Customer visit: hotel group, bedroom refit. Hand-over to design.

They want a swing-arm wall sconce with a pleated fabric shade and bright metalwork, one beside each bed, for reading. We would make 3,000 a year.

**Use**
- Straight in front of the wall plate, the middle of the shade must go anywhere from 250 to 500 mm out from the wall, and up to 200 mm to either side.
- One hand moves it, with a sideways push of 8 N at most, and it stays where it is left.
- It may sag 10 mm at most at full reach.
- A reader must not see the bulb from the side.
- Housekeeping takes the shade off without tools and without touching the wiring.

**Size and mass**
- Top of the arms to bottom of the shade: 400 mm at most.
- Shade 220 mm and wall plate 150 mm across at most.
- 1.5 kg at most, without cord.

**Loads**
- Guests push on past the end of travel: 15 N at the middle of the shade.
- 10 N sideways at the shade's hem, as IEC 60598-1 asks of a domestic bracket.
- Vacuum cleaners knock the cord's cover: 30 N at its lower end.

**Must fit**
- Torpedo bulb, E12, 120 V, 60 W, 32 by 98 mm. The shade keeps 40 mm away from it.
- Earthed three-core cord, 6.4 mm, with plug and cord switch. It must be rigidly covered for at least 300 mm below the plate.
- Some rooms have a round wall box instead, 102 mm across, with 8-32 screws at 70 or 89 mm centres. Its ears stand upright, level or at 45 degrees. The lamp must hang plumb and hide the box. Other rooms have plain plaster.

Dry, heated rooms.

The maker is a small metal lamp shop. It works in hand-set batches and will not buy press dies for this volume.

# The design

## What the bed asks of the arms

I put the wall pivot 34.5 mm off the wall. The farthest point asked for (500 out, 200 aside) is then 507 mm from the pivot, and the nearest 216 mm. The shade keeps one height, so both axes stand upright and its weight does not turn the arms.

Three loads govern:
- **Stops:** at most 15 N × 565 mm = 8.5 N m at the wall and 15 N × 255 mm = 3.8 N m at the elbow. I rate them at 10 and 5 N m.
- **Hem:** 10 N, 187 mm below the yoke's seat.
- **Cord cover:** 30 N × 393 mm = 11.8 N m at the plate's rim.

## Choices weighed

| Question | Taken | Rejected | Why it loses |
|---|---|---|---|
| Reach | two arms with an elbow | one arm of 507 mm | its shade stays on one circle and never comes in to 216 mm |
| | | telescopic arm | 291 mm of stroke, with as much slack in live leads |
| Holding | sprung friction ring in each joint | clamping knobs | must be slackened for each move, which takes a second hand |
| Shade fixing | keyhole in the yoke | round hole that passes the 19 mm socket | finds no seat on the 12.7 mm tube end |
| Cord cover | held in a block inside | nut in the plate's rim | 11.8 N m across a 12.7 mm collar presses 930 N on 1.21 mm sheet |

## Two tubes, one hung under the other

The arms span 310 and 255 mm. With the elbow turning 150 degrees each way, the shade's axis goes from 156 to 565 mm from the pivot. Both are 12.7 by 1 mm steel tube bent to 24 mm radius, and the leads run inside. The worst bending comes at the wall stop: 10 N m, with 2.2 N m of dead weight at right angles to it, makes 10.2 N m; over a section modulus of 100 mm³ that is about 100 MPa. Stiffness matters more than strength here.

Height adds up as 6.35 + 35 + 24 + 35 + 50 + 16 + 171 = 337 mm.

## Joints that drag but do not wobble

The spindle runs in a 12 mm bore with 0.05 mm play. Over 32 mm of bearing that gives 0.9 mm at the shade. The elbow's 16 mm adds 0.8 mm. A nylon washer carries the weight at the wall.

Waved rings drag with 0.8 N m at the wall and 0.35 N m at the elbow. Stretched, either joint needs 1.4 N. Folded to 156 mm, the wall pivot needs 5.1 N.

## Stops that save the leads

Free turning would twist the leads off, so a dog in a slot limits each joint: 160 degrees at the wall, 300 at the elbow. The same dogs keep the joints together.

At the wall, 10 N m at 5.1 mm radius is 1.95 kN on 1.7 × 4 mm, or 290 MPa. The elbow sees about 300 MPa. S355 would leave little margin, so spindle, stem, sleeve and pin are 42CrMo4. The slots leave 1 and 0.75 mm of wall round the 6 mm wire way.

The slim elbow costs thread: the stop pin has only 2.0 mm of full M5 × 0.5. That stays open, even with the strong sleeve behind it. The pin also holds the outer arm up over the bed, so it must still be tight after repeated 5 N m pushes on both stops; if not, the elbow must grow for more thread.

## A shade that slides off past its socket

With the bulb out and the knurled ring three turns down, the yoke drops to a waist on the stud and slides off sideways. It must fall about 2.5 mm first, so a slightly loose ring does not release it. Going back, a cone centres it.

At the hem load the worst of three limbs takes 1,870 N mm / (1.5 × 51 mm) = 24 N. At 43 mm lever on 9 by 1.9 mm that is about 190 MPa.

The shade is 197 mm across and 171 mm high. The bulb ends 39 mm above the hem and stays more than 50 mm from the liner. The top is open for heat.

## Plate, box and cord

The backplate is 127 mm across. A hidden mounting plate has arc slots for plumb hanging. With the cord grip in place, upright ears at 89 mm centres would put the upper screw at least 7 mm outside that plate. Box wiring needs no grip, so on upright ears it is screwed out. One lower slot, 35.5 mm below centre, then serves both spacings, and its screw head clears the cover block by 0.9 mm.

A steel cross behind the thin face spreads the arms' moment. It also carries the terminals and the block that holds the cord cover. For box wiring, one set screw frees the cover and a stock plug closes its hole.

## Pieces and how they are made

| Pieces | Material | Process | What it asks |
|---|---|---|---|
| Backplate, top and bottom rings | steel DC01 | spun | one gauge per piece, round corners, holes afterwards |
| Mounting plate, stiffener | S355 | laser; ears bent | stock gauge, clinched threads |
| Cover block | S355 | sawn, drilled, tapped | stock bar |
| Pivot block | brass C360 | milled | bore reamed last |
| Spindle, stem, sleeve, stop pin | 42CrMo4 | turned; slots milled | one slot cutter for spindle and stem |
| Arms | S355 tube | bent | straight ends for the spigots |
| Cord cover | S355 tube | sawn | stock size |
| Stud, two nipples | S355 | turned | stock bar |
| Shade ring, ferrule | brass C360 | turned | stock bar |
| Yoke | S355 | laser, limbs rolled | flat feet |
| Cover | linen | cut flat, hot pleated | straight folds |
| Liner | PC V0 film | rolled, bonded | a cone that unrolls flat |

Visible metal is polished (the small stop pin only tumbled) and bright plated; hidden sheet is zinc plated. Spinning and laser cutting need no press dies.

Bought: socket with cap, bulb, friction rings, washers, screws, nuts, studs, wall plugs, insulating sleeves, lamp nipple, cord bushing, cord grip, terminals, leads, cord, switch and plug.

## Putting it together

1. Braze the arm, cord cover, yoke and stiffener groups, tap and ream the elbow's sleeve, then plate them.
2. Glue cloth, liner and rings.
3. Put shade ring and socket cap on the stud; wire the socket and clip it in without turning it.
4. Put the insulating sleeves in and the friction rings on spindle and stem, join the elbow, feeding the leads, and tighten its pin.
5. Drop the spindle into its block and turn in the retaining screw, which the backplate then shuts in.
6. Glue the stiffener into the backplate, then fit block, cord cover and terminals; test.
7. On site: mounting plate, lamp, shade, bulb.

## Check against the sales note

| Target | Verdict |
|---|---|
| Shade 250–500 mm out, 200 aside | met: axis covers 156–565 mm from the pivot; the nearest point takes 55 of the inner arm's 80 degrees to a side and 137 of the elbow's 150 |
| Push up to 8 N, stays put | to be tested; 1.4 N stretched, 5.1 N folded by the rings' rated drag |
| Sag 10 mm | to be tested; estimate 4–6 mm |
| Bulb hidden | met from the side: 39 mm above the hem, which hides it from eyes up to 22 degrees below the hem; the hanging height must keep the reader within that |
| Shade off by hand | met: bulb out, three turns of the ring, no tool or wiring |
| Height, shade, plate | met: 337, 197 and 127 mm |
| 1.5 kg | met by estimate, 1.25 kg; my own goal of 1.04 kg is missed by a fifth |
| 15 N at the stops | to be tested; hand sums only |
| 10 N at the hem | to be tested; yoke at 190 MPa |
| 30 N on the cord cover | to be tested; stiffener at 270 MPa, tube at 210 MPa |
| 40 mm round the bulb | met: over 50 mm |
| Cord covered 300 mm | met: 393 mm |
| 60 W bulb | holder rated 75 W; liner and leads to be measured for heat; if the liner is too hot, the shade must widen within its 220 mm, and if the leads are, they need insulation rated for more heat |
| Earthed 6.4 mm cord | fits its 6.6 mm bushing; the inner arm is earthed through the friction rings, whose resistance is to be measured after the turning cycles, or it needs its own earth lead and a wider wire way |
| Wall boxes | met: upright, level and 45 degree ears at 70 and 89 mm, with the cord grip out on upright ears; the box is hidden by at least 3.5 mm |

Weak spots I accept, save the leads, which are not settled:
- The yoke's limbs bend from about 18 N at the hem.
- On upright ears at 89 mm centres the lamp hangs 9 mm low and hides the box by only 3.5 mm.
- With the elbow folded, the shade can touch the wall before a stop acts.
- The 4.1 mm lead bundle has a 4.5 mm sleeve. The leads are live: their insulation must pass a test after the turning cycles of IEC 60598-1, or both joints must grow round a wider wire way.
- Guests grip the bottom ring's brushed edges. From the first piece on, every ring is wiped round with a cloth before plating, and brushed again where it snags.

Still to do: the pin and lead tests, and those still open in the check against the sales note, which all hold up release.

design.py (build123d, millimetres) builds the pieces and their assembly, and ends with product, the parts list, where each made piece names the folder of its shop programs. Its other words: bodies: what moves as one, the first standing still; joins: how the copies of a body hold; joints: a tree, each at 0 in the pose drawn; holds_by: the pair that keeps a setting, or hand, or load; flexible: thin and springy; stops: copies that meet at the end of a range; cables: drawn only; order: each copy with the way it comes from, and how far; show: about six seconds of the product at work; stands: false if it is held, hung or bolted down; mounted: what a wall, door or bench holds; yearly: how many are made in a year; spec: the ratings, loads, sizes and flows of such a product; aside: pushed off its place meanwhile. Part 1 of 2:

FILE: design.py
"""Swing-arm wall sconce with a pleated linen shade. The wall is the plane y = 0."""
from collections import namedtuple
from math import atan, cos, radians, sin, tan

from build123d import *


CENTRE_Z = 600  # backplate's centre over the floor
INNER_AT, ELBOW_AT = -129, 133  # inner arm from +x, outer arm from the inner one
SWING, ELBOW_SWING = 160, 300  # travel between the stops

# Lamp thread M10 x 1, on the nipples, socket stud and cord grip
THREAD, PITCH, TAP_DRILL = 10, 1, 9
ENGAGED, RELIEF_D, RELIEF_W, STUD_CHAMFER = 10, 8.6, 1.6, 0.7
WIRE_WAY, CORD_WAY, NIPPLE_HOLE, BRAZE_GAP, PLAY = 6, 7, 10.2, 0.1, 0.05
EDGE = 0.3

# Backplate
PLATE_D, PLATE_H, PLATE_T, FACE_D, STEP_H, STEP_SLOPE, PLATE_R = 127, 19, 1.21, 116, 3.8, 0.8, 2.1
RIM_SCREW_OFF, RIM_HOLE, RIM_SINK = 7, 4, 5.6
RIM_SCREWS = (133, 210, 47, 330)  # the two on the right mirror those on the left
COVER_HOLE = 11  # a stock push-in plug closes it when the lamp is wired to a box

# Mounting plate: it closes the backplate, and its arcs take wall screws, or 8-32 box screws at 70 or 89 mm centres
MOUNT_D, MOUNT_T, KNOCK_OUT, KNOCK_SLIT, KNOCK_SWEEP, NOTCH_PLAY = 115, 1.52, 22, 2, 160, 0.5
BOX_NEAR, BOX_FAR, SCREW_HOLE, ARC_STEP, ARC_SWEEP = 70, 89, 4.5, 45, 20
UPRIGHT_AT = 9  # the upright 89 mm pair stands so far above the middle; with the cord grip out, its lower slot also serves the 70 mm pair
EAR_OUT, EAR_W, EAR_H, EAR_R, EAR_THREAD, CLINCH_HOLE = 61.7, 12, 11.5, 2.3, 3, 4.2

# Stiffener: a cross that takes the arms' moment out to the backplate's step, and carries the terminals and the cover block
STIFF_T, STIFF_REACH, STIFF_W, STIFF_TIP, WING_W, WING_TIP, STIFF_R = 3.04, 53, 40, 24, 24, 7, 3
WING_HOLE_AT, TERMINAL_THREAD, EARTH_THREAD = 21, 3, 4

# Cover block: the cord cover plugs in below and the cord grip screws in above, so that neither loads the rim
COVER_BLOCK_W, COVER_BLOCK_T, COVER_BLOCK_L, COVER_BLOCK_AT, COVER_SEAT_L = 19.05, 14.287, 15, 55.5, 9.5
COVER_SCREW, COVER_SCREW_L = 4, 5

# Pivot block
BLOCK_W, BLOCK_H, BLOCK_BACK = 17.462, 60, 15.5
BORE, BORE_L, CHAMBER_L, ARM_GAP, SPIGOT_L = 12, 34, 46, 0.5, 18
FIX_AT, FIX_THREAD, FIX_HOLE, PORT_AT, PORT_L, PORT_TAP_L = 20, 5, 5.5, 12, 15, 12.5
WALL_STOP, WALL_STOP_L, WALL_DOG, WALL_DOG_L, WALL_TIP, WALL_STOP_Z = 6, 10, 4, 3, 4.3, 3.5  # ISO 4028 M6
WASHER_D, WASHER_BORE, NYLON_T = 11, 6.4, 1.6

# Friction springs: waved tolerance rings in a groove of each journal; they give the drag and earth the arms across the joints
Spring = namedtuple("Spring", "bore top width waves")
WALL_SPRING, ELBOW_SPRING = Spring(BORE, -14.5, 8, 14), Spring(10.5, -7.5, 5, 12)
SPRING_T, SPRING_ROOM, SPRING_SQUEEZE, SPRING_PLAY, SPRING_GAP = 0.1, 0.6, 0.15, 0.1, 0.6

# Arms
TUBE_D = 12.7
BEND_R, INNER_SPAN, OUTER_SPAN, ARM_TOP, ELBOW_LEG, HEAD_LEG = 24, 310, 255, 95, 35, 50
ARM_WALL, ARM_SPIGOT_L = 1, 10

# Elbow, measured down from the top of its stem's collar
ELBOW_D = 17  # in proportion to the stock tube, with wall for the stop pin's thread
ELBOW_L, ELBOW_STEP_D, ELBOW_STEP_L, SEAM_AT, SEAM_GAP = 24, 14.4, 2, 4, 0.2
ELBOW_BORE, STEM_L, SLEEVE_FLOOR, ELBOW_STOP_AT = ELBOW_SPRING.bore, 21.2, 22, 16.7
# The stop pin is a low-head dog-point screw with a fine thread, on the far side
PIN_THREAD, PIN_PITCH, PIN_HEAD, PIN_HEAD_H, PIN_DOG, PIN_DOG_L, PIN_TIP = 5, 0.5, 7.5, 1.6, 3.2, 1.4, 4.1
PIN_RELIEF_D, PIN_RELIEF_W, PIN_KEY, PIN_KEY_L, PIN_PILOT_L = 4.3, 1.1, 2.5, 1.6, 1.9
# It is tightened on a spot face; its relief lies in an ISO 7092 M5 washer, which leaves the wall to the thread
SPOT_D, SPOT_DEPTH, PIN_WASHER = 9.2, 0.6, (9, 5.3, 1)

# Yoke and shade ring
YOKE_T, YOKE_H, HUB_D, LIMBS, LIMB_W, LIMB_FROM, LIMB_R, LIMB_ANGLE = 1.9, 16, 20, 3, 9, 9, 50, 45
FOOT_R, FOOT_TO = 3, 53.5
SHADE_AT = -114  # first limb from the outer arm
NECK_D, NECK_L = 16, 16
# With the ring three turns down, the hub's keyhole drops from the stud's seat to its waist and the shade slides off
KNURL_D, KNURL_L, RING_TRAVEL, STUD_SUNK, STUD_SEAT, STUD_WAIST, KEYHOLE_W = 22, 5, 3.5, 2, 1.7, 2.5, 9
# A 30 degree cone from waist to seat centres the hub as the ring lifts it; a recess keeps the ring's thread off the cone
STUD_CONE, RING_RECESS = 1.2, 1.5

# Shade, measured up from the bottom ring's underside
SHADE_D, SHADE_H, TAPER, BOTTOM_RING_H, TOP_RING_H = 197, 171, 0.25, 9, 10
PLEATS, FOLD_UNDER = 28, 5  # knife pleats, each folded under by so many degrees of the shade
PLEAT_EDGE, PLEAT_BEND_R = 6, 30  # each pleat lies in two flats with a soft bend between them
RING_T, TOP_RING_T, RING_R, BOTTOM_LIP_D, TOP_LIP_D = 0.61, 1.21, 1.8, 184, 97
RING_EDGE_R = 0.2  # the hand grips the bottom ring, so its cut edges are brushed round
CLOTH_T, LINER_T, GLUE, CLOTH_FROM, CLOTH_TO = 0.25, 0.25, 0.1, 2, SHADE_H - 3.5
LINER_LAP, LINER_SHIFT = 7, 0.15  # degrees of seam, and how far off centre the inner end is rolled

# Cord cover
COVER_L, COLLAR_L, FERRULE_D, FERRULE_L = 379, 1, 13.3, 12.5
COVER_WALL, COVER_SPIGOT_L = 0.5, 8
FERRULE_STUD_L, FERRULE_LIP, FERRULE_MOUTH, FERRULE_TAP_L = 7, 1, 8, 9

# Bought parts
SOCKET_D, SOCKET_L, CAP_L, CAP_TAP_L, TERMINALS_AT, E12, E12_PITCH, E12_L, BULB_D, BULB_L = 19, 38, 16, 7, 12, 12, 2.54, 14, 32, 98
CAP_BOSS_D, CAP_WALL, CAP_BARB, CAP_BARB_L, CAP_FINGERS, CAP_SCREW = 15, 0.4, 0.3, 1, 6, 3
PORT_NIPPLE_L, GRIP_D, GRIP_L, GRIP_STUD_L, SHEATH_OUT, CORD_D, LEAD_D = 22, 11.5, 12, 5, 2, 6.4, 1.9
TERMINAL_SIZE, POLE_AT, CLAMP_AT, ENTRY_H, LUG_T, LUG_L = (20, 16, 9), 6, 3, 4, 0.8, 14
NIPPLE_LOCK, FIX_LOCK, EARTH_LOCK = (18, 10.5, 0.9), (10, 5.3, 0.6), (8, 4.3, 0.5)
SWITCH_SIZE, ROCKER_TILT, PLUG_SIZE = (60, 26, 16), 12, (34, 24, 22)
SLEEVING_TIGHT, SLEEVING_BORE, SLEEVING_L, ANCHOR = 0.1, 4.5, 55, (6, 3, 30)

# Worked out
ARM_SPIGOT, COVER_SPIGOT = (TUBE_D - 2 * wall - BRAZE_GAP for wall in (ARM_WALL, COVER_WALL))
ARM_FOOT = BLOCK_H / 2 + ARM_GAP
JOURNAL_L = ARM_GAP + BORE_L - NYLON_T
PIN_SEAT = ELBOW_D / 2 - SPOT_DEPTH
PIN_L = PIN_SEAT + PIN_WASHER[2] - PIN_TIP
SOCKET_AT = YOKE_T + NECK_L + KNURL_L + RING_TRAVEL
SOCKET_STUD_L = SOCKET_AT + CAP_TAP_L
WAIST_AT = STUD_SEAT + STUD_CONE
COVER_OFF = PLATE_H - PLATE_T - STIFF_T - COVER_BLOCK_T / 2
COVER_SHANK_L = PLATE_D / 2 - COVER_BLOCK_AT + COVER_SEAT_L - 0.5
SLANT = 1 / cos(atan(TAPER))
FOLD_R = 1.5 * CLOTH_T * SLANT
LIMB_RUN = (YOKE_H + TOP_RING_T - (LIMB_R + FOOT_R) * (1 - cos(radians(LIMB_ANGLE)))) / sin(radians(LIMB_ANGLE))
INNER_PATH = [(0, ARM_FOOT - ARM_TOP), (0, 0), (INNER_SPAN, 0), (INNER_SPAN, -ELBOW_LEG)]
OUTER_PATH = [(0, ELBOW_LEG), (0, 0), (OUTER_SPAN, 0), (OUTER_SPAN, -HEAD_LEG)]
UP = (Align.CENTER, Align.CENTER, Align.MIN)

# Stop slots: flat-drilled ends that the dog strikes squarely, and a keyseat cut between them; both leave the wire way closed
Slot = namedtuple("Slot", "journal z width middle sweep floor")
WALL_SLOT = Slot(BORE - PLAY, WALL_STOP_Z - ARM_FOOT, WALL_DOG + 0.6, 180, SWING - 6, 4)
ELBOW_SLOT = Slot(ELBOW_BORE - PLAY, 0.05 - ELBOW_STOP_AT, PIN_DOG + 0.1, 90, ELBOW_SWING - 1, 3.75)
CUTTER_D, CUTTER_W, RUN_OUT = 10.5, 3, 17


def crest_r(h):
    """Radius over the pleats' edges at height h."""
    return SHADE_D / 2 - RING_T - GLUE - TAPER * (h - CLOTH_FROM)


def valley_r(h):
    """Radius to the middle of the lowest of a pleat's three layers."""
    return (crest_r(h) - FOLD_R - CLOTH_T / 2 * SLANT) * cos(radians(PLEAT_EDGE)) - 3 * FOLD_R


def top_ring_r(depth):
    return crest_r(SHADE_H - depth) + TOP_RING_T / 2 * SLANT


# Middle lines of the liner, and of the spun pieces from the clamped face outward
LINER_LINE = [(valley_r(h) - (CLOTH_T + LINER_T) / 2 * SLANT - GLUE, h) for h in (RING_T + LINER_T / 2 * TAPER, CLOTH_TO)]
PLATE_LINE = [(0, PLATE_T / 2), (FACE_D / 2 - STEP_SLOPE, PLATE_T / 2), (FACE_D / 2, STEP_H + PLATE_T / 2),
              ((PLATE_D - PLATE_T) / 2, STEP_H + PLATE_T / 2), ((PLATE_D - PLATE_T) / 2, PLATE_H)]
TOP_RING_LINE = [(TOP_LIP_D / 2, TOP_RING_T / 2), (top_ring_r(TOP_RING_T / 2), TOP_RING_T / 2), (top_ring_r(TOP_RING_H), TOP_RING_H)]
BOTTOM_RING_LINE = [(BOTTOM_LIP_D / 2, RING_T / 2), ((SHADE_D - RING_T) / 2, RING_T / 2), ((SHADE_D - RING_T) / 2, BOTTOM_RING_H)]


def rod(d, z0, z1, mode=Mode.ADD):
    """A round boss between two heights."""
    with Locations((0, 0, min(z0, z1))):
        Cylinder(d / 2, abs(z1 - z0), align=UP, mode=mode)


def bore(d, z0, z1):
    rod(d, z0, z1, Mode.SUBTRACT)


def rim(part, d, z):
    """The round edge of that diameter at that height."""
    return [e for e in part.edges().filter_by(GeomType.CIRCLE) if abs(2 * e.radius - d) + abs(e.arc_center.Z - z) < 0.001]


def radial(angle, r, z):
    """A place at radius r that looks away from the axis."""
    return Rot(0, 0, angle) * Pos(r, 0, z) * Rot(0, 90, 0)


def spun(line, radius, thickness):
    with BuildPart() as shell:
        with BuildSketch(Plane.XZ):
            with BuildLine():
                FilletPolyline(*line, radius=radius)
            trace(line_width=thickness)
        revolve(axis=Axis.Z)
    return shell.part


def drill_point(d, mode=Mode.SUBTRACT):
    """The 118 degree cone under a drilled hole."""
    Cone(d / 2, 0, d / 2 / tan(radians(59)), rotation=(180, 0, 0), align=UP, mode=mode)


def hex_socket(z, across, depth):
    with BuildPart(mode=Mode.PRIVATE) as key:
        with BuildSketch(Plane.XY.offset(z)):
            RegularPolygon(across / 2, 6, major_radius=False)
        extrude(amount=-depth)
    add(key.part, mode=Mode.SUBTRACT)


def slot_ends(slot, r):
    return [radial(slot.middle + a, r, slot.z) for a in (-slot.sweep / 2, slot.sweep / 2)]


def stop_slot(slot):
    with BuildPart() as room:
        with BuildSketch(Plane.XY.offset(slot.z)):
            with BuildLine(mode=Mode.PRIVATE):
                way = CenterArc((0, 0), slot.floor + CUTTER_D / 2, slot.middle - slot.sweep / 2 + RUN_OUT, slot.sweep - 2 * RUN_OUT)
            SlotArc(way, CUTTER_D)
        extrude(amount=slot.width / 2, both=True)
        with Locations(*slot_ends(slot, slot.floor)):
            Cylinder(slot.width / 2, slot.journal, align=UP)
    return room.part


def spring_seat(spring):
    """Diameter, top and bottom of a friction spring's groove."""
    return spring.bore - 2 * SPRING_ROOM, spring.top + SPRING_PLAY, spring.top - spring.width - SPRING_PLAY


def spring_groove(spring):
    d, top, bottom = spring_seat(spring)
    with Locations((0, 0, bottom)):
        add(make_ring(spring.bore, d, top - bottom), mode=Mode.SUBTRACT)


def bent_tube(points):
    with BuildPart() as tube:
        with BuildLine(Plane.XZ) as path:
            FilletPolyline(*points, radius=BEND_R)
        with BuildSketch(Plane.XY.offset(points[0][1])):
            Circle(TUBE_D / 2)
            Circle(TUBE_D / 2 - ARM_WALL, mode=Mode.SUBTRACT)
        sweep(path=path.wire())
    return tube.part


def make_backplate():
    with BuildPart() as plate:
        add(spun(PLATE_LINE, PLATE_R, PLATE_T))
        with Locations((0, -PORT_AT)):
            Hole(NIPPLE_HOLE / 2)
        with Locations((0, FIX_AT)):
            Hole(FIX_HOLE / 2)
        with Locations(radial(-90, PLATE_D / 2, PLATE_H - COVER_OFF)):
            Hole(COVER_HOLE / 2, 2 * PLATE_T)
        with Locations(*[radial(a, PLATE_D / 2, PLATE_H - RIM_SCREW_OFF) for a in RIM_SCREWS]):
            CounterSinkHole(RIM_HOLE / 2, RIM_SINK / 2, 2 * PLATE_T, 90)
    return plate.part


def arc_slots(circle, sweep, width, angles):
    for a in angles:
        SlotArc(Edge.make_circle(circle / 2, start_angle=-sweep / 2, end_angle=sweep / 2), width, rotation=a, mode=Mode.SUBTRACT)


def mount_outline(reach):
    """The mounting plate's flat, with its four ears out to a radius. The middle is knocked out only for a wall box's wires."""
    turn = [a for a in range(0, 360, ARC_STEP) if a % 180 != 90]
    with BuildSketch() as flat:
        Circle(MOUNT_D / 2)
        for a in RIM_SCREWS:
            Rectangle(reach, EAR_W, rotation=a, align=(Align.MIN, Align.CENTER))
        with Locations((0, COVER_BLOCK_L + NOTCH_PLAY - COVER_BLOCK_AT)):
            Rectangle(COVER_BLOCK_W + 2 * NOTCH_PLAY, MOUNT_D, align=(Align.CENTER, Align.MAX), mode=Mode.SUBTRACT)
        arc_slots(BOX_NEAR, ARC_SWEEP, SCREW_HOLE, turn)
        arc_slots(BOX_FAR, ARC_SWEEP, SCREW_HOLE, turn)
        with Locations((0, UPRIGHT_AT)):
            arc_slots(BOX_FAR, ARC_SWEEP, SCREW_HOLE, (90, 270))
        with Locations((0, UPRIGHT_AT - (BOX_FAR - BOX_NEAR) / 2)):
            arc_slots(BOX_NEAR, ARC_SWEEP, SCREW_HOLE, (90,))
        arc_slots(KNOCK_OUT - KNOCK_SLIT, KNOCK_SWEEP, KNOCK_SLIT, (0, 180))
    return flat.sketch


def make_mounting_plate():
    root, middle = EAR_OUT - MOUNT_T - EAR_R, EAR_OUT - MOUNT_T / 2
    with BuildPart() as ear:
        with BuildSketch(Plane.XZ):
            with BuildLine():
                FilletPolyline((root - 1, MOUNT_T / 2), (middle, MOUNT_T / 2), (middle, EAR_H), radius=EAR_R + MOUNT_T / 2)
            trace(line_width=MOUNT_T)
        extrude(amount=EAR_W / 2, both=True)
        with Locations(radial(0, EAR_OUT, RIM_SCREW_OFF)):
            Hole(CLINCH_HOLE / 2, MOUNT_T)
    with BuildPart() as plate:
        extrude(mount_outline(root), MOUNT_T)
        with Locations(*[Rot(0, 0, a) for a in RIM_SCREWS]):
            add(ear.part)
    return plate.part


def stiffener_outline():
    with BuildSketch() as flat:
        quarter = [(STIFF_REACH, WING_TIP / 2), (STIFF_W / 2, WING_W / 2), (STIFF_W / 2, FIX_AT), (STIFF_TIP / 2, STIFF_REACH)]
        half = quarter + [(-x, y) for x, y in reversed(quarter)]
        Polygon(*half, *[(-x, -y) for x, y in half], align=None)
        fillet(flat.vertices(), STIFF_R)
        with Locations((0, -PORT_AT)):
            Circle(NIPPLE_HOLE / 2, mode=Mode.SUBTRACT)
        with Locations((0, FIX_AT)):
            Circle(FIX_HOLE / 2, mode=Mode.SUBTRACT)
    return flat.sketch


def make_stiffener():
    with BuildPart() as plate:
        extrude(stiffener_outline(), STIFF_T)
        with Locations((WING_HOLE_AT, 0)):
            Hole(TERMINAL_THREAD / 2)
        with Locations((-WING_HOLE_AT, 0)):
            Hole(EARTH_THREAD / 2)
    return plate.part


def make_cover_block():
    with BuildPart() as block:
        Box(COVER_BLOCK_W, COVER_BLOCK_T, COVER_BLOCK_L, align=UP)
        Hole(THREAD / 2)
        with Locations(radial(0, COVER_BLOCK_W / 2, COVER_SEAT_L / 2)):
            Hole(COVER_SCREW / 2, COVER_BLOCK_W / 2)
    return block.part


def make_pivot_block():
    top = BLOCK_H / 2
    with BuildPart() as block:
        with BuildSketch():
            Circle(BLOCK_W / 2)
            Rectangle(BLOCK_W, BLOCK_BACK, align=(Align.CENTER, Align.MIN))
        extrude(amount=top, both=True)
        bore(BORE, top, top - BORE_L)
        chamfer(rim(block, BORE, top), EDGE)
        bore(CORD_WAY, top, top - CHAMBER_L)
        with Locations((0, 0, top - CHAMBER_L)):
            drill_point(CORD_WAY)
        with Locations(radial(90, BLOCK_BACK, -PORT_AT)):
            Hole(THREAD / 2, PORT_TAP_L)
            Hole(TAP_DRILL / 2, PORT_L)
        with Locations(radial(90, BLOCK_BACK - PORT_L, -PORT_AT)):
            drill_point(TAP_DRILL)
        with Locations(radial(90, BLOCK_BACK, FIX_AT)):
            Hole(FIX_THREAD / 2, BLOCK_BACK)
        with Locations(radial(90, BLOCK_BACK, WALL_STOP_Z)):
            Hole(WALL_STOP / 2, BLOCK_BACK)
    return block.part


def make_spindle():
    with BuildPart() as spindle:
        rod(WALL_SLOT.journal, -JOURNAL_L, 0)
        rod(ARM_SPIGOT, 0, SPIGOT_L)
        chamfer(rim(spindle, WALL_SLOT.journal, -JOURNAL_L) + rim(spindle, ARM_SPIGOT, SPIGOT_L), EDGE)
        Hole(WIRE_WAY / 2)
        spring_groove(WALL_SPRING)
        add(stop_slot(WALL_SLOT), mode=Mode.SUBTRACT)
    return spindle.part


def make_inner_arm():
    return bent_tube(INNER_PATH)


def make_outer_arm():
    return bent_tube(OUTER_PATH)


def make_elbow_stem():
    with BuildPart() as stem:
        rod(ARM_SPIGOT, ARM_SPIGOT_L, 0)
        rod(ELBOW_STEP_D, 0, -ELBOW_STEP_L)
        rod(ELBOW_D, -ELBOW_STEP_L, -SEAM_AT)
        rod(ELBOW_SLOT.journal, -SEAM_AT, -STEM_L)
        chamfer(rim(stem, ARM_SPIGOT, ARM_SPIGOT_L) + rim(stem, ELBOW_STEP_D, 0) + rim(stem, ELBOW_D, -ELBOW_STEP_L)
                + rim(stem, ELBOW_D, -SEAM_AT) + rim(stem, ELBOW_SLOT.journal, -STEM_L), EDGE)
        Hole(WIRE_WAY / 2)
        spring_groove(ELBOW_SPRING)
        add(stop_slot(ELBOW_SLOT), mode=Mode.SUBTRACT)
    return stem.part


def make_elbow_sleeve():
    top, shoulder, end = -SEAM_AT - SEAM_GAP, ELBOW_STEP_L - ELBOW_L, -ELBOW_L - ARM_SPIGOT_L
    with BuildPart() as sleeve:
        rod(ELBOW_D, top, shoulder)
        rod(ELBOW_STEP_D, shoulder, -ELBOW_L)
        rod(ARM_SPIGOT, -ELBOW_L, end)
        bore(ELBOW_BORE, top, -SLEEVE_FLOOR)
        chamfer(rim(sleeve, ELBOW_BORE, top) + rim(sleeve, ELBOW_D, shoulder) + rim(sleeve, ELBOW_STEP_D, -ELBOW_L) + rim(sleeve, ARM_SPIGOT, end), EDGE)
        with Locations((0, 0, -SLEEVE_FLOOR)):
            drill_point(ELBOW_BORE)
        Hole(CORD_WAY / 2)
        with Locations(radial(90, ELBOW_D / 2, -ELBOW_STOP_AT)):
            CounterBoreHole(PIN_THREAD / 2, SPOT_D / 2, SPOT_DEPTH, ELBOW_D / 2)
    return sleeve.part


def make_stop_pin():
    with BuildPart() as pin:
        rod(PIN_HEAD, 0, PIN_HEAD_H)
        rod(PIN_RELIEF_D, 0, -PIN_RELIEF_W)
        rod(PIN_THREAD, -PIN_RELIEF_W, PIN_DOG_L - PIN_L)
        rod(PIN_DOG, 0, -PIN_L)
        chamfer(rim(pin, PIN_HEAD, PIN_HEAD_H) + rim(pin, PIN_THREAD, PIN_DOG_L - PIN_L), EDGE)
        bore(PIN_KEY, PIN_HEAD_H, PIN_HEAD_H - PIN_PILOT_L)
        with Locations((0, 0, PIN_HEAD_H - PIN_PILOT_L)):
            drill_point(PIN_KEY)
        hex_socket(PIN_HEAD_H, PIN_KEY, PIN_KEY_L)
    return pin.part

def make_socket_stud():
    top = STUD_SUNK + ARM_SPIGOT_L
    with BuildPart() as nipple:
        rod(ARM_SPIGOT, STUD_SUNK, top)
        rod(THREAD, STUD_SUNK, -STUD_SEAT)
        with Locations((0, 0, -WAIST_AT)):
            Cone(RELIEF_D / 2, THREAD / 2, STUD_CONE, align=UP)
        rod(RELIEF_D, -WAIST_AT, -WAIST_AT - STUD_WAIST)
        rod(THREAD, -WAIST_AT - STUD_WAIST, -SOCKET_STUD_L)
        chamfer(rim(nipple, ARM_SPIGOT, top), EDGE)
        chamfer(rim(nipple, THREAD, -SOCKET_STUD_L), STUD_CHAMFER)
        Hole(WIRE_WAY / 2)
    return nipple.part

def yoke_outline(reach):
    """The yoke's flat, with its limbs out to a radius and its keyhole open between the two at the back."""
    with BuildSketch() as flat:
        Circle(HUB_D / 2)
        with PolarLocations(0, LIMBS):
            Rectangle(reach, LIMB_W, align=(Align.MIN, Align.CENTER))
        Circle(NIPPLE_HOLE / 2, mode=Mode.SUBTRACT)
        Rectangle(HUB_D, KEYHOLE_W, align=(Align.MAX, Align.CENTER), mode=Mode.SUBTRACT)
    return flat.sketch


def make_yoke():
    with BuildPart() as limb:
        with BuildSketch(Plane.XZ):
            with BuildLine():
                arch = JernArc((LIMB_FROM, -YOKE_T / 2), (1, 0), LIMB_R - YOKE_T / 2, -LIMB_ANGLE)
                run = PolarLine(arch @ 1, LIMB_RUN, -LIMB_ANGLE)
                heel = JernArc(run @ 1, run % 1, FOOT_R + YOKE_T / 2, LIMB_ANGLE)
                Line(heel @ 1, (FOOT_TO, (heel @ 1).Y))
            trace(line_width=YOKE_T)
        extrude(amount=LIMB_W / 2, both=True)
    with BuildPart() as yoke:
        extrude(yoke_outline(LIMB_FROM), -YOKE_T)
        with PolarLocations(0, LIMBS):
            add(limb.part)
    return yoke.part


def make_shade_ring():
    end = -NECK_L - KNURL_L
    with BuildPart() as ring:
        rod(NECK_D, 0, -NECK_L)
        rod(KNURL_D, -NECK_L, end)
        chamfer(rim(ring, NECK_D, 0) + rim(ring, KNURL_D, -NECK_L) + rim(ring, KNURL_D, end), EDGE)
        bore(NIPPLE_HOLE, 0, -RING_RECESS)
        Hole(THREAD / 2)
    return ring.part


def make_top_ring():
    return spun(TOP_RING_LINE, RING_R, TOP_RING_T)


def make_bottom_ring():
    with BuildPart() as ring:
        add(spun(BOTTOM_RING_LINE, RING_R, RING_T))
        fillet(rim(ring, BOTTOM_LIP_D, 0) + rim(ring, BOTTOM_LIP_D, RING_T) + ring.edges().group_by(Axis.Z)[-1].filter_by(GeomType.CIRCLE), RING_EDGE_R)
    return ring.part


def pleat_line(h, out=0):
    """One pleat at height h, clockwise: out from under the pleat before, over to its own edge, back under itself and forward again.

    The line lies in the middle of the cloth, or so far toward its face.
    """
    r, step = valley_r(h), 360 / PLEATS
    edge, fold = ((r + 3 * FOLD_R) * tan(radians(a)) for a in (PLEAT_EDGE, PLEAT_EDGE - FOLD_UNDER))
    flat, rise = (r - PLEAT_BEND_R) * tan(radians(step / 2)), 4 * FOLD_R
    runs = [(flat + rise / sin(radians(step)) - fold, PLEAT_BEND_R + out, -step),
            (flat - rise / tan(radians(step)) + edge, FOLD_R + out, -180), (edge - fold, FOLD_R - out, 180)]
    point, heading, line = Vector(r + out, -fold, h), Vector(0, -1), []
    for length, radius, angle in runs:
        line += [Line(point, point + heading * length), JernArc(point + heading * length, heading, radius, angle)]
        point, heading = line[-1] @ 1, line[-1] % 1
    return [part.edge() for part in line]


def pleat_places():
    """From the seam at the back, so that a pleat's edge lies under the yoke's first limb."""
    return [Rot(0, 0, 180 + PLEAT_EDGE - 360 / PLEATS * k) for k in range(PLEATS)]


def make_pleated_cover():
    # The last pleat's fold is left open, and laps over the first
    sections = []
    for h in (CLOTH_FROM, CLOTH_TO):
        pleats = [pleat_line(h, side * CLOTH_T / 2 * SLANT) for side in (1, -1)]
        face, back = ([place * edge for place in pleat_places() for edge in pleat][:-1] for pleat in pleats)
        sections.append(Face(Wire([*face, Line(face[-1] @ 1, back[-1] @ 1).edge(), *back[::-1], Line(back[0] @ 0, face[0] @ 0).edge()])))
    with BuildPart() as cover:
        loft(sections, ruled=True, clean=False)
    return cover.part


def make_liner():
    # Two half turns; the second is a little tighter, so that its end laps inside the first
    with BuildPart() as liner:
        with BuildSketch(Plane.XZ) as wall:
            with BuildLine():
                Line(*LINER_LINE)
            trace(line_width=LINER_T)
        revolve(wall.sketch, Axis.Z, 180)
        revolve(wall.sketch, Axis((LINER_SHIFT, 0, 0), (0, 0, -1)), 180 + LINER_LAP)
    return liner.part


def make_cord_cover():
    with BuildPart() as tube:
        rod(TUBE_D, 0, -COVER_L)
        Hole(TUBE_D / 2 - COVER_WALL)
    return tube.part


def make_cover_nipple():
    shank, end = THREAD - PLAY, COLLAR_L + COVER_SHANK_L
    with BuildPart() as nipple:
        rod(COVER_SPIGOT, -COVER_SPIGOT_L, 0)
        rod(TUBE_D, 0, COLLAR_L)
        rod(shank, COLLAR_L, end)
        chamfer(rim(nipple, COVER_SPIGOT, -COVER_SPIGOT_L) + rim(nipple, shank, end), EDGE)
        Hole(CORD_WAY / 2)
    return nipple.part


def make_ferrule_nipple():
    end = COLLAR_L + FERRULE_STUD_L
    with BuildPart() as nipple:
        rod(COVER_SPIGOT, -COVER_SPIGOT_L, 0)
        rod(TUBE_D, 0, COLLAR_L)
        rod(RELIEF_D, COLLAR_L, COLLAR_L + RELIEF_W)
        rod(THREAD, COLLAR_L + RELIEF_W, end)
        chamfer(rim(nipple, COVER_SPIGOT, -COVER_SPIGOT_L), EDGE)
        chamfer(rim(nipple, THREAD, end), STUD_CHAMFER)
        Hole(CORD_WAY / 2)
    return nipple.part


def make_ferrule():
    with BuildPart() as ferrule:
        rod(FERRULE_D, 0, -FERRULE_L)
        chamfer(ferrule.edges().filter_by(GeomType.CIRCLE), EDGE)
        bore(THREAD, 0, -FERRULE_TAP_L)
        bore(TAP_DRILL, 0, FERRULE_LIP - FERRULE_L)
        Hole(FERRULE_MOUTH / 2)
    return ferrule.part


# Bought parts. Toothed washers are drawn as the rings that they fill when fitted
def make_ring(outside, inside, height):
    with BuildPart() as ring:
        rod(outside, 0, height)
        Hole(inside / 2)
    return ring.part


def cross_recess(z, size):
    with Locations((0, 0, z)):
        for a in (0, 90):
            Box(size, size / 5, size * 0.8, rotation=(0, 0, a), mode=Mode.SUBTRACT)


def make_pan_screw(d, length, head_d, head_h):
    with BuildPart() as screw:
        rod(head_d, 0, head_h)
        fillet(rim(screw, head_d, head_h), head_h / 2)
        rod(d, 0, -length)
        cross_recess(head_h, d)
    return screw.part


def make_rim_screw(head_d=5.5, length=6):
    with BuildPart() as screw:
        Cone(head_d / 2, EAR_THREAD / 2, (head_d - EAR_THREAD) / 2, rotation=(180, 0, 0), align=UP)
        rod(EAR_THREAD, 0, -length)
        cross_recess(0, EAR_THREAD)
    return screw.part


def make_friction_spring(spring):
    # A split band whose waves are drawn solid and at their free height, into the bore that they press on
    seat = spring_seat(spring)[0] / 2
    with BuildPart() as ring:
        with BuildSketch(Plane.XY.offset(spring.top)):
            Circle(seat + SPRING_T)
            with PolarLocations(seat, spring.waves, 180 / spring.waves):
                Circle(SPRING_ROOM + SPRING_SQUEEZE)
            Circle(seat, mode=Mode.SUBTRACT)
            Rectangle(spring.bore, SPRING_GAP, align=(Align.MIN, Align.CENTER), mode=Mode.SUBTRACT)
        extrude(amount=-spring.width)
    return ring.part


def make_set_screw(d, length, dog=0, dog_l=0):
    with BuildPart() as screw:
        rod(d, 0, dog_l - length)
        chamfer(rim(screw, d, dog_l - length), d / 9)
        if dog:
            rod(dog, 0, -length)
        hex_socket(0, d / 2, d / 2)
    return screw.part


def make_stud(d, length):
    with BuildPart() as post:
        rod(d, 0, length)
    return post.part


def make_clinch_nut():
    with BuildPart() as nut:
        rod(6.3, 0, 1.5)
        rod(CLINCH_HOLE, 0, -0.9)
        Hole(EAR_THREAD / 2)
    return nut.part


def make_nut(d, across, height):
    with BuildPart() as nut:
        with BuildSketch():
            RegularPolygon(across / 2, 6, major_radius=False)
        extrude(amount=height)
        Hole(d / 2)
    return nut.part


def make_bushing():
    with BuildPart() as bushing:
        rod(TAP_DRILL - 0.1, FERRULE_LIP, FERRULE_L - FERRULE_STUD_L)
        rod(FERRULE_MOUTH - 0.1, 0, FERRULE_LIP)
        Hole((CORD_D + 0.2) / 2)
    return bushing.part


def make_cord_grip():
    with BuildPart() as grip:
        rod(THREAD, -GRIP_STUD_L, 0)
        rod(GRIP_D, 0, GRIP_L / 2)
        with BuildSketch(Plane.XY.offset(GRIP_L)):
            RegularPolygon(GRIP_D / 2, 6)
        extrude(amount=-GRIP_L / 2)
        Hole(CORD_D / 2)
    return grip.part


def make_terminal_block():
    # Each lead ends under a shrouded screw; the wall closes the backplate over the block
    with BuildPart() as block:
        Box(*TERMINAL_SIZE, align=UP)
        Hole(1.7)
        with Locations(Plane.XZ), Locations((-POLE_AT, ENTRY_H), (POLE_AT, ENTRY_H)):
            Hole(1.5)
        with Locations((0, 0, TERMINAL_SIZE[2])), GridLocations(2 * POLE_AT, 2 * CLAMP_AT, 2, 2):
            Hole(1.75, 3)
    return block.part


def make_earth_lug():
    with BuildPart() as lug:
        rod(2 * EARTH_THREAD, 0, LUG_T)
        Box(3.5, LUG_L, LUG_T, align=(Align.CENTER, Align.MAX, Align.MIN))
        with Locations((0, -LUG_L)):
            Box(3.5, 6, 3.5, align=(Align.CENTER, Align.MIN, Align.MIN))
        Hole(EARTH_THREAD / 2 + 0.15)
    return lug.part


def make_socket_cap():
    # M10 x 1, seated on the stud's end, with barbed fingers that clip round the porcelain; its earth terminal is left undrawn
    inside, floor, barb = SOCKET_D - 2 * CAP_WALL, -CAP_TAP_L - 2 * CAP_WALL, CAP_BARB_L - CAP_L
    with BuildPart() as cap:
        rod(CAP_BOSS_D, 0, -CAP_TAP_L)
        rod(SOCKET_D, -CAP_TAP_L, -CAP_L)
        bore(inside, floor, barb)
        bore(inside - 2 * CAP_BARB, barb, -CAP_L)
        with Locations((0, 0, -CAP_L)), PolarLocations(SOCKET_D / 2, CAP_FINGERS):
            Box(2, 0.5, CAP_L + floor, align=UP, mode=Mode.SUBTRACT)
        bore(THREAD, 0, -CAP_TAP_L)
        Hole(CORD_WAY / 2)
        with Locations(radial(0, CAP_BOSS_D / 2, -CAP_TAP_L / 2)):
            Hole(CAP_SCREW / 2, CAP_BOSS_D / 2)
    return cap.part


def make_socket():
    # E12 candelabra lamp thread
    neck = SOCKET_D - 2 * CAP_WALL
    with BuildPart() as socket:
        rod(neck, -TERMINALS_AT, CAP_BARB_L - CAP_L)
        chamfer(rim(socket, neck, -TERMINALS_AT), 2 * CAP_BARB)
        rod(neck - 2 * CAP_BARB, -TERMINALS_AT, -CAP_L)
        rod(SOCKET_D, -CAP_L, -SOCKET_L)
        bore(E12, -SOCKET_L, E12_L - SOCKET_L)
    return socket.part


def make_bulb():
    neck = -E12_L - 2
    with BuildPart() as bulb:
        with BuildSketch(Plane.XZ):
            with BuildLine():
                Polyline((0, -BULB_L), (0, 0), (E12 / 2, 0), (E12 / 2, neck))
                Spline((E12 / 2, neck), (BULB_D / 2, -0.45 * BULB_L), (BULB_D / 5, -0.92 * BULB_L), (0, -BULB_L), tangents=((0.5, -1), (-1, -0.3)))
            make_face()
        revolve(axis=Axis.Z)
    return bulb.part


def make_switch():
    with BuildPart() as switch:
        Box(*SWITCH_SIZE, align=UP)
        fillet(switch.edges().filter_by(Axis.Z), 10)
        fillet(switch.faces().sort_by(Axis.Z)[-1].edges(), 3)
        with Locations((0, 0, SWITCH_SIZE[2])):
            Box(22, 11.4, 12, mode=Mode.SUBTRACT)
    return switch.part


def make_rocker():
    with BuildPart() as rocker:
        Box(19, 11, 6)
        fillet(rocker.edges().filter_by(Axis.Y), 1)
    return rocker.part


def make_plug():
    # NEMA 5-15P: blades 6.35 x 1.5 at 12.7 centres, earth pin 4.75
    with BuildPart() as plug:
        Box(*PLUG_SIZE, align=(Align.MAX, Align.CENTER, Align.MIN))
        fillet(plug.edges().filter_by(Axis.X), 5)
        with Locations((0, -6.35, 16), (0, 6.35, 16)):
            Box(16, 1.5, 6.35, align=(Align.MIN, Align.CENTER, Align.CENTER))
        with Locations(radial(0, 0, 4.1)):
            Cylinder(4.75 / 2, 19, align=UP)
    return plug.part


# Places
FLIP = Rot(180, 0, 0)
WALL = Pos(0, 0, CENTRE_Z) * Rot(90, 0, 0)  # z out of the wall, y up
FACE = WALL * Pos(0, 0, PLATE_H) * Rot(0, 180, 0)  # z from the backplate's face toward the wall
INSIDE = FACE * Pos(0, 0, PLATE_T + STIFF_T)
TERMINAL, EARTH = INSIDE * Pos(WING_HOLE_AT, 0), INSIDE * Pos(-WING_HOLE_AT, 0)
PIVOT = Pos(0, -PLATE_H - BLOCK_BACK, CENTRE_Z)
INNER = PIVOT * Rot(0, 0, INNER_AT) * Pos(0, 0, ARM_TOP)
SPINDLE = INNER * Pos(0, 0, ARM_FOOT - ARM_TOP)
STEM = INNER * Pos(INNER_SPAN, 0, -ELBOW_LEG)
ELBOW = STEM * Rot(0, 0, ELBOW_AT)
OUTER = ELBOW * Pos(0, 0, -ELBOW_L - ELBOW_LEG)
HEAD = OUTER * Pos(OUTER_SPAN, 0, -HEAD_LEG)
SOCKET = HEAD * Pos(0, 0, -SOCKET_AT)
SHADE = HEAD * Rot(0, 0, SHADE_AT) * Pos(0, 0, -YOKE_H - SHADE_H)
COVER = Pos(0, -COVER_OFF, CENTRE_Z - PLATE_D / 2 - COLLAR_L)
FERRULE = COVER * Pos(0, 0, -COVER_L - COLLAR_L)
COVER_BLOCK = Pos(0, -COVER_OFF, CENTRE_Z - COVER_BLOCK_AT)
GRIP = COVER_BLOCK * Pos(0, 0, COVER_BLOCK_L)
SWITCH, PLUG = Pos(90, -20, 0), Pos(220, -20, 0)  # cord, switch and plug
ROCKER = SWITCH * Pos(0, 0, SWITCH_SIZE[2] - 1)
RIM = [WALL * radial(a, PLATE_D / 2, RIM_SCREW_OFF) for a in RIM_SCREWS]
EARS = [WALL * radial(a, EAR_OUT - MOUNT_T, RIM_SCREW_OFF) * FLIP for a in RIM_SCREWS]
ANCHORS = [WALL * Rot(0, 0, ARC_STEP + 90 * k) * Pos(BOX_FAR / 2, 0) for k in range(4)]
PORT = FACE * Pos(0, -PORT_AT, -ENGAGED - 1)
ELBOW_PIN = ELBOW * radial(90, PIN_SEAT, -ELBOW_STOP_AT)

if __name__ == "__main__":
    rim_screw, wall_screw, clinch_nut = make_rim_screw(), make_pan_screw(4, 30, 8, 3), make_clinch_nut()
    sleeving, anchor, earth_lug = make_ring(WIRE_WAY + SLEEVING_TIGHT, SLEEVING_BORE, SLEEVING_L), make_ring(*ANCHOR), make_earth_lug()
    assembly = Compound(children=[
        WALL * make_mounting_plate(),  # Mounting plate-1
        *[place * clinch_nut for place in EARS],  # Clinch nut
        *[place * FLIP * anchor for place in ANCHORS],  # Wall anchor
        *[place * Pos(0, 0, MOUNT_T) * wall_screw for place in ANCHORS],  # Wall screw
        FACE * make_backplate(),  # Backplate-1
        *[place * rim_screw for place in RIM],  # Rim screw
        FACE * Pos(0, 0, PLATE_T) * make_stiffener(),  # Stiffener-1
        COVER_BLOCK * make_cover_block(),  # Cover block-1
        PIVOT * make_pivot_block(),  # Pivot block-1
        PORT * make_ring(THREAD, CORD_WAY, PORT_NIPPLE_L),  # Block nipple-1
        PORT * Pos(0, 0, -0.5) * make_ring(CORD_WAY + SLEEVING_TIGHT, SLEEVING_BORE, PORT_NIPPLE_L + 1),  # Nipple bushing-1
        INSIDE * Pos(0, -PORT_AT) * make_ring(*NIPPLE_LOCK),  # Nipple washer-1
        INSIDE * Pos(0, -PORT_AT, NIPPLE_LOCK[2]) * make_nut(THREAD, 16, 5),  # Nipple nut-1
        INSIDE * Pos(0, FIX_AT) * make_ring(*FIX_LOCK),  # Block washer-1
        INSIDE * Pos(0, FIX_AT, FIX_LOCK[2]) * make_pan_screw(FIX_THREAD, 12, 9.5, 3.7),  # Block screw-1
        PIVOT * Pos(0, 0, BLOCK_H / 2 - BORE_L) * make_ring(WASHER_D, WASHER_BORE, NYLON_T),  # Pivot washer-1
        PIVOT * radial(90, WALL_TIP + WALL_STOP_L, WALL_STOP_Z) * make_set_screw(WALL_STOP, WALL_STOP_L, WALL_DOG, WALL_DOG_L),  # Retaining screw-1
        SPINDLE * make_spindle(),  # Spindle-1
        SPINDLE * make_friction_spring(WALL_SPRING),  # Pivot wave spring-1
        INNER * make_inner_arm(),  # Inner arm-1
        STEM * make_elbow_stem(),  # Elbow stem-1
        STEM * make_friction_spring(ELBOW_SPRING),  # Elbow wave spring-1
        ELBOW * make_elbow_sleeve(),  # Elbow sleeve-1
        ELBOW_PIN * make_ring(*PIN_WASHER),  # Pin washer-1
        ELBOW_PIN * Pos(0, 0, PIN_WASHER[2]) * make_stop_pin(),  # Stop pin-1
        SPINDLE * Pos(0, 0, -JOURNAL_L - NYLON_T - 1) * sleeving,  # Sleeving-1
        STEM * Pos(0, 0, ARM_SPIGOT_L + 2 - SLEEVING_L) * sleeving,  # Sleeving-2
        OUTER * make_outer_arm(),  # Outer arm-1
        HEAD * make_socket_stud(),  # Socket stud-1
        HEAD * Rot(0, 0, SHADE_AT) * make_yoke(),  # Yoke-1
        HEAD * Pos(0, 0, -YOKE_T) * make_shade_ring(),  # Shade ring-1
        SOCKET * make_socket_cap(),  # Socket cap-1
        SOCKET * radial(0, THREAD / 2 + CAP_SCREW, -CAP_TAP_L / 2) * make_set_screw(CAP_SCREW, CAP_SCREW),  # Cap screw-1
        SOCKET * make_socket(),  # Socket-1
        SOCKET * Pos(0, 0, E12_L - SOCKET_L) * make_bulb(),  # Bulb-1
        SHADE * Pos(0, 0, SHADE_H) * FLIP * make_top_ring(),  # Top ring-1
        SHADE * make_pleated_cover(),  # Pleated cover-1
        SHADE * make_liner(),  # Liner-1
        SHADE * make_bottom_ring(),  # Bottom ring-1
        COVER * make_cord_cover(),  # Cord cover-1
        COVER * make_cover_nipple(),  # Cover nipple-1
        COVER * Pos(0, 0, -COVER_L) * FLIP * make_ferrule_nipple(),  # Ferrule nipple-1
        FERRULE * make_ferrule(),  # Ferrule-1
        FERRULE * Pos(0, 0, -FERRULE_L) * make_bushing(),  # Cord bushing-1
        COVER_BLOCK * radial(0, (THREAD - PLAY) / 2 + COVER_SCREW_L, COVER_SEAT_L / 2) * make_set_screw(COVER_SCREW, COVER_SCREW_L),  # Cover screw-1

        GRIP * make_cord_grip(),  # Cord grip-1
        TERMINAL * Pos(0, 0, -STIFF_T) * make_stud(TERMINAL_THREAD, 15),  # Terminal stud-1
        TERMINAL * make_terminal_block(),  # Terminal block-1
        TERMINAL * Pos(0, 0, TERMINAL_SIZE[2]) * make_nut(TERMINAL_THREAD, 5.5, 2.4),  # Terminal nut-1
        EARTH * Pos(0, 0, -STIFF_T) * make_stud(EARTH_THREAD, 10),  # Earth stud-1
        EARTH * earth_lug,  # Earth lug-1
        EARTH * Pos(0, 0, LUG_T) * Rot(0, 0, 180) * earth_lug,  # Earth lug-2
        EARTH * Pos(0, 0, 2 * LUG_T) * make_ring(*EARTH_LOCK),  # Earth washer-1

        EARTH * Pos(0, 0, 2 * LUG_T + EARTH_LOCK[2]) * make_nut(EARTH_THREAD, 7, 3.2),  # Earth nut-1
        SWITCH * make_switch(),  # Cord switch-1
        ROCKER * Rot(0, -ROCKER_TILT, 0) * make_rocker(),  # Switch rocker-1
        PLUG * make_plug(),  # Plug-1
    ])


def at(place, *point):
    return list((place * Pos(*point)).position)


def way(place, *direction):
    return list((place * Pos(*direction)).position - place.position)


def via(body, place, point, direction):
    return [body, at(place, *point), way(place, *direction)]


def arm_lead(y, n, colour, place, start):
    """A heat-proof lead from its terminal through both joints to the socket; y and n are its place in the bundle."""
    return {"d": LEAD_D, "finish": colour, "through": [
        via("frame", place, start, (0, 1, 0)),
        via("frame", INSIDE, (-y, 8, 9.5 + n), (0, -1, 0)),
        via("frame", INSIDE, (-y, 4 - PORT_AT, 10.5 + n), (0, -1, 0)),
        via("frame", INSIDE, (-y, -PORT_AT - n, 7), (0, 0, -1)),
        via("frame", PIVOT, (y, 4, -PORT_AT - n), (0, -1, 0)),
        via("frame", PIVOT, (y, -n, 5 - PORT_AT), (0, 0, 1)),
        via("inner", INNER, (n, y, -BEND_R), (0, 0, 1)),
        via("inner", INNER, (BEND_R, y, -n), (1, 0, 0)),
        via("inner", INNER, (INNER_SPAN - BEND_R, y, -n), (1, 0, 0)),
        via("inner", INNER, (INNER_SPAN - n, y, -BEND_R), (0, 0, -1)),
        via("outer", OUTER, (n, -y, BEND_R), (0, 0, -1)),
        via("outer", OUTER, (BEND_R, -y, n), (1, 0, 0)),
        via("outer", OUTER, (OUTER_SPAN - BEND_R, -y, n), (1, 0, 0)),
        via("outer", OUTER, (OUTER_SPAN + n, -y, -BEND_R), (0, 0, -1)),
        via("outer", SOCKET, (n, -y, -TERMINALS_AT), (0, 0, -1))]}


def cord_way(y):
    """From the terminals inside the switch, up the cord cover and through the grip; y is a place across the cord."""
    return [via("frame", SWITCH, (-SWITCH_SIZE[0] / 4, y, 8), (-1, 0, 0)),
            *[via("frame", place, (0, y, z), (0, 0, 1)) for place, z in ((FERRULE, -90), (FERRULE, -FERRULE_L), (GRIP, GRIP_L + SHEATH_OUT))]]


def cord_core(y, colour, place, point):
    """A core that runs in the cord's sheath and on to its terminal."""
    side = -1 if place is EARTH else 1
    return {"d": LEAD_D, "finish": colour, "through": [
        *cord_way(y), via("frame", INSIDE, (side * 12 - y, -PORT_AT - 9, 7.5), (side, 1, 0)), via("frame", place, point, (0, 1, 0))]}


def thread(male, z0, z1, d=THREAD, pitch=PITCH, place=Pos()):
    return {"male": male, "d": d, "pitch": pitch, "from": at(place, 0, 0, z0), "to": at(place, 0, 0, z1)}


def made(folder, material, finish, *threads):
    return {"folder": folder, "material": material, "finish": finish, **({"threads": list(threads)} if threads else {})}


def bought(name, material, finish, grams, *threads):
    return {"bought": name, "material": material, "finish": finish, "grams": grams, **({"threads": list(threads)} if threads else {})}


def put(copy, direction, travel):
    return {"put": [copy], "from": list(direction), "travel": travel}


ABOVE, BELOW, FRONT, BEHIND = (0, 0, 1), (0, 0, -1), (0, -1, 0), (0, 1, 0)
SWING_RANGE = [-90 - INNER_AT - SWING / 2, -90 - INNER_AT + SWING / 2]
ELBOW_RANGE = [-ELBOW_AT - ELBOW_SWING / 2, -ELBOW_AT + ELBOW_SWING / 2]
SWITCH_NAME = "in-line cord switch, rocker, 120 V 3 A"

STRETCHED = -ELBOW_AT
SOCKET_NAME = "lamp holder E12 125 V 75 W, metal cap M10x1 with lock screw and earth terminal, clip-in porcelain body"
SPRING_NAME = "wave spring ring (tolerance ring for friction hinges), split, strip 0.1, {0.width} wide for bore {0.bore}, slips at {1} N m"
WALL_SCREWS, WALL_ANCHORS = ([f"Wall {name}-{k + 1}" for k in range(len(ANCHORS))] for name in ("screw", "anchor"))
OFF_THE_STUD = [[0, 0, -WAIST_AT], way(SHADE, 25, 0, 0), [0, 0, -80]]
STEEL, SHAFT_STEEL = "structural steel S355", "alloy steel 42CrMo4"  # the stops' steel is used as sold, at about 30 HRC

product = {
    "name": "Swing-arm wall sconce",
    "yearly": 3000,
    "pieces": {
        "Mounting plate": made("mounting_plate", STEEL, "zinc steel"),
        "Backplate": made("backplate", "steel DC01", "chrome"),
        "Stiffener": made("stiffener", STEEL, "zinc steel"),
        "Cover block": made("cover_block", STEEL, "zinc steel", thread(False, COVER_BLOCK_L, COVER_SEAT_L)),
        "Pivot block": made("pivot_block", "brass C360", "chrome", thread(False, 0, -PORT_TAP_L, place=radial(90, BLOCK_BACK, -PORT_AT))),
        "Spindle": made("spindle", SHAFT_STEEL, "chrome"),
        "Inner arm": made("inner_arm", STEEL, "chrome"),
        "Elbow stem": made("elbow_stem", SHAFT_STEEL, "chrome"),
        "Elbow sleeve": made("elbow_sleeve", SHAFT_STEEL, "chrome", thread(False, PIN_SEAT, PIN_TIP, PIN_THREAD, PIN_PITCH, radial(90, 0, -ELBOW_STOP_AT))),
        "Stop pin": made("stop_pin", SHAFT_STEEL, "chrome", thread(True, -PIN_RELIEF_W, PIN_DOG_L - PIN_L, PIN_THREAD, PIN_PITCH)),
        "Outer arm": made("outer_arm", STEEL, "chrome"),
        "Socket stud": made("socket_stud", STEEL, "chrome", thread(True, -WAIST_AT - STUD_WAIST, -SOCKET_STUD_L)),
        "Yoke": made("yoke", STEEL, "chrome"),
        "Shade ring": made("shade_ring", "brass C360", "chrome", thread(False, -RING_RECESS, -NECK_L - KNURL_L)),
        "Top ring": made("top_ring", "steel DC01", "chrome"),
        "Bottom ring": made("bottom_ring", "steel DC01", "chrome"),
        "Pleated cover": made("pleated_cover", "fabric", "#f6f1e4 fabric"),  # linen
        "Liner": made("liner", "PC V0", "white plastic"),  # translucent film
        "Cord cover": made("cord_cover", STEEL, "chrome"),
        "Cover nipple": made("cover_nipple", STEEL, "chrome"),
        "Ferrule nipple": made("ferrule_nipple", STEEL, "chrome", thread(True, COLLAR_L + RELIEF_W, COLLAR_L + FERRULE_STUD_L)),
        "Ferrule": made("ferrule", "brass C360", "chrome", thread(False, 0, -FERRULE_TAP_L)),
        "Wall anchor": bought("nylon wall plug 6 x 30", "PA6", "light grey plastic", 0.6),
        "Wall screw": bought("pan head wood screw 4 x 30", "steel", "zinc steel", 2.5, thread(True, 0, -30, 4, -1.8)),
        "Rim screw": bought("countersunk screw ISO 7046 M3x6", "steel", "chrome", 0.4, thread(True, -1.25, -6, EAR_THREAD, 0.5)),
        "Clinch nut": {"bought": "CLINCH M3"},
        "Block nipple": bought("hollow lamp nipple M10x1 x 22", "steel", "zinc steel", 6, thread(True, 0, PORT_NIPPLE_L)),
        "Nipple washer": bought("toothed washer DIN 6797 M10", "steel", "zinc steel", 1),
        "Block washer": bought("toothed washer DIN 6797 M5", "steel", "zinc steel", 0.2),
        "Earth washer": bought("toothed washer DIN 6797 M4", "steel", "zinc steel", 0.1),
        "Nipple nut": {"bought": "ISO4035 M10x1"},
        "Block screw": {"bought": "ISO7045 M5x12"},
        "Terminal stud": {"bought": "STUD M3x15"},
        "Terminal nut": {"bought": "ISO4032 M3"},
        "Earth stud": {"bought": "STUD M4x10"},
        "Earth nut": {"bought": "ISO4032 M4"},
        "Pivot wave spring": {**bought(SPRING_NAME.format(WALL_SPRING, 0.8), "stainless spring steel 301", "steel", 0.3), "flexible": True},
        "Elbow wave spring": {**bought(SPRING_NAME.format(ELBOW_SPRING, 0.35), "stainless spring steel 301", "steel", 0.2), "flexible": True},
        "Pivot washer": bought("nylon washer ISO 7092 M6", "PA6", "white plastic", 0.1),
        "Pin washer": bought("small washer ISO 7092 M5, 200 HV", "steel", "chrome", 0.3),
        # Self-locking, and the backplate lies too close behind it for its dog to leave the slot
        "Retaining screw": bought("dog-point set screw ISO 4028 M6x10 45H with locking patch", "steel", "blackened steel", 1.3,
                                  thread(True, 0, WALL_DOG_L - WALL_STOP_L, WALL_STOP)),
        "Cover screw": {"bought": "ISO4026 M4x5"},
        "Sleeving": bought("silicone-coated glass-fibre insulating sleeve, bore 4.5, 55 long", "silicone", "white", 0.7),
        "Nipple bushing": bought("silicone insulating sleeve, bore 4.5, 23 long", "silicone", "white", 0.6),
        "Cord bushing": bought("nylon cord bushing for 6.4 mm cord", "PA6", "white plastic", 0.2),
        "Cord grip": bought("cord grip M10x1 male, strain relief with nylon collet and hexagon cap", "brass", "nickel", 6, thread(True, 0, -GRIP_STUD_L)),
        "Terminal block": bought("terminal block 2-way 300 V 10 A", "PA6 V0", "white plastic", 5),
        "Earth lug": bought("crimp ring terminal M4", "copper", "tin", 0.6),
        "Socket cap": bought(SOCKET_NAME, "brass", "nickel", 5, thread(False, 0, -CAP_TAP_L),
                             thread(False, CAP_BOSS_D / 2, TAP_DRILL / 2, CAP_SCREW, 0.5, radial(0, 0, -CAP_TAP_L / 2))),
        "Cap screw": {"bought": "ISO4026 M3x3"},
        "Socket": bought(SOCKET_NAME, "porcelain", "white", 12, thread(False, -SOCKET_L, E12_L - SOCKET_L, E12, E12_PITCH)),
        "Bulb": bought("bulb E12 torpedo B10 120 V 60 W", "glass", "clear", 14, thread(True, 0, -E12_L, E12, E12_PITCH)),
        "Cord switch": bought(SWITCH_NAME, "PC", "light grey plastic", 16),
        "Switch rocker": bought(SWITCH_NAME, "PC", "light grey plastic", 1),
        "Plug": bought("moulded mains plug NEMA 5-15P 125 V", "PVC", "light grey plastic", 22),  # fused by the house circuit
    },
    "bodies": {
        "frame": ["Mounting plate-1"],
        "inner": ["Inner arm-1", "Spindle-1", "Pivot wave spring-1", "Elbow stem-1", "Elbow wave spring-1", "Sleeving-1", "Sleeving-2"],
        "outer": ["Outer arm-1", "Elbow sleeve-1", "Pin washer-1", "Stop pin-1", "Socket stud-1", "Yoke-1", "Shade ring-1", "Socket cap-1", "Cap screw-1",
                  "Socket-1", "Bulb-1", "Top ring-1", "Pleated cover-1", "Liner-1", "Bottom ring-1"],
        "rocker": ["Switch rocker-1"],
    },
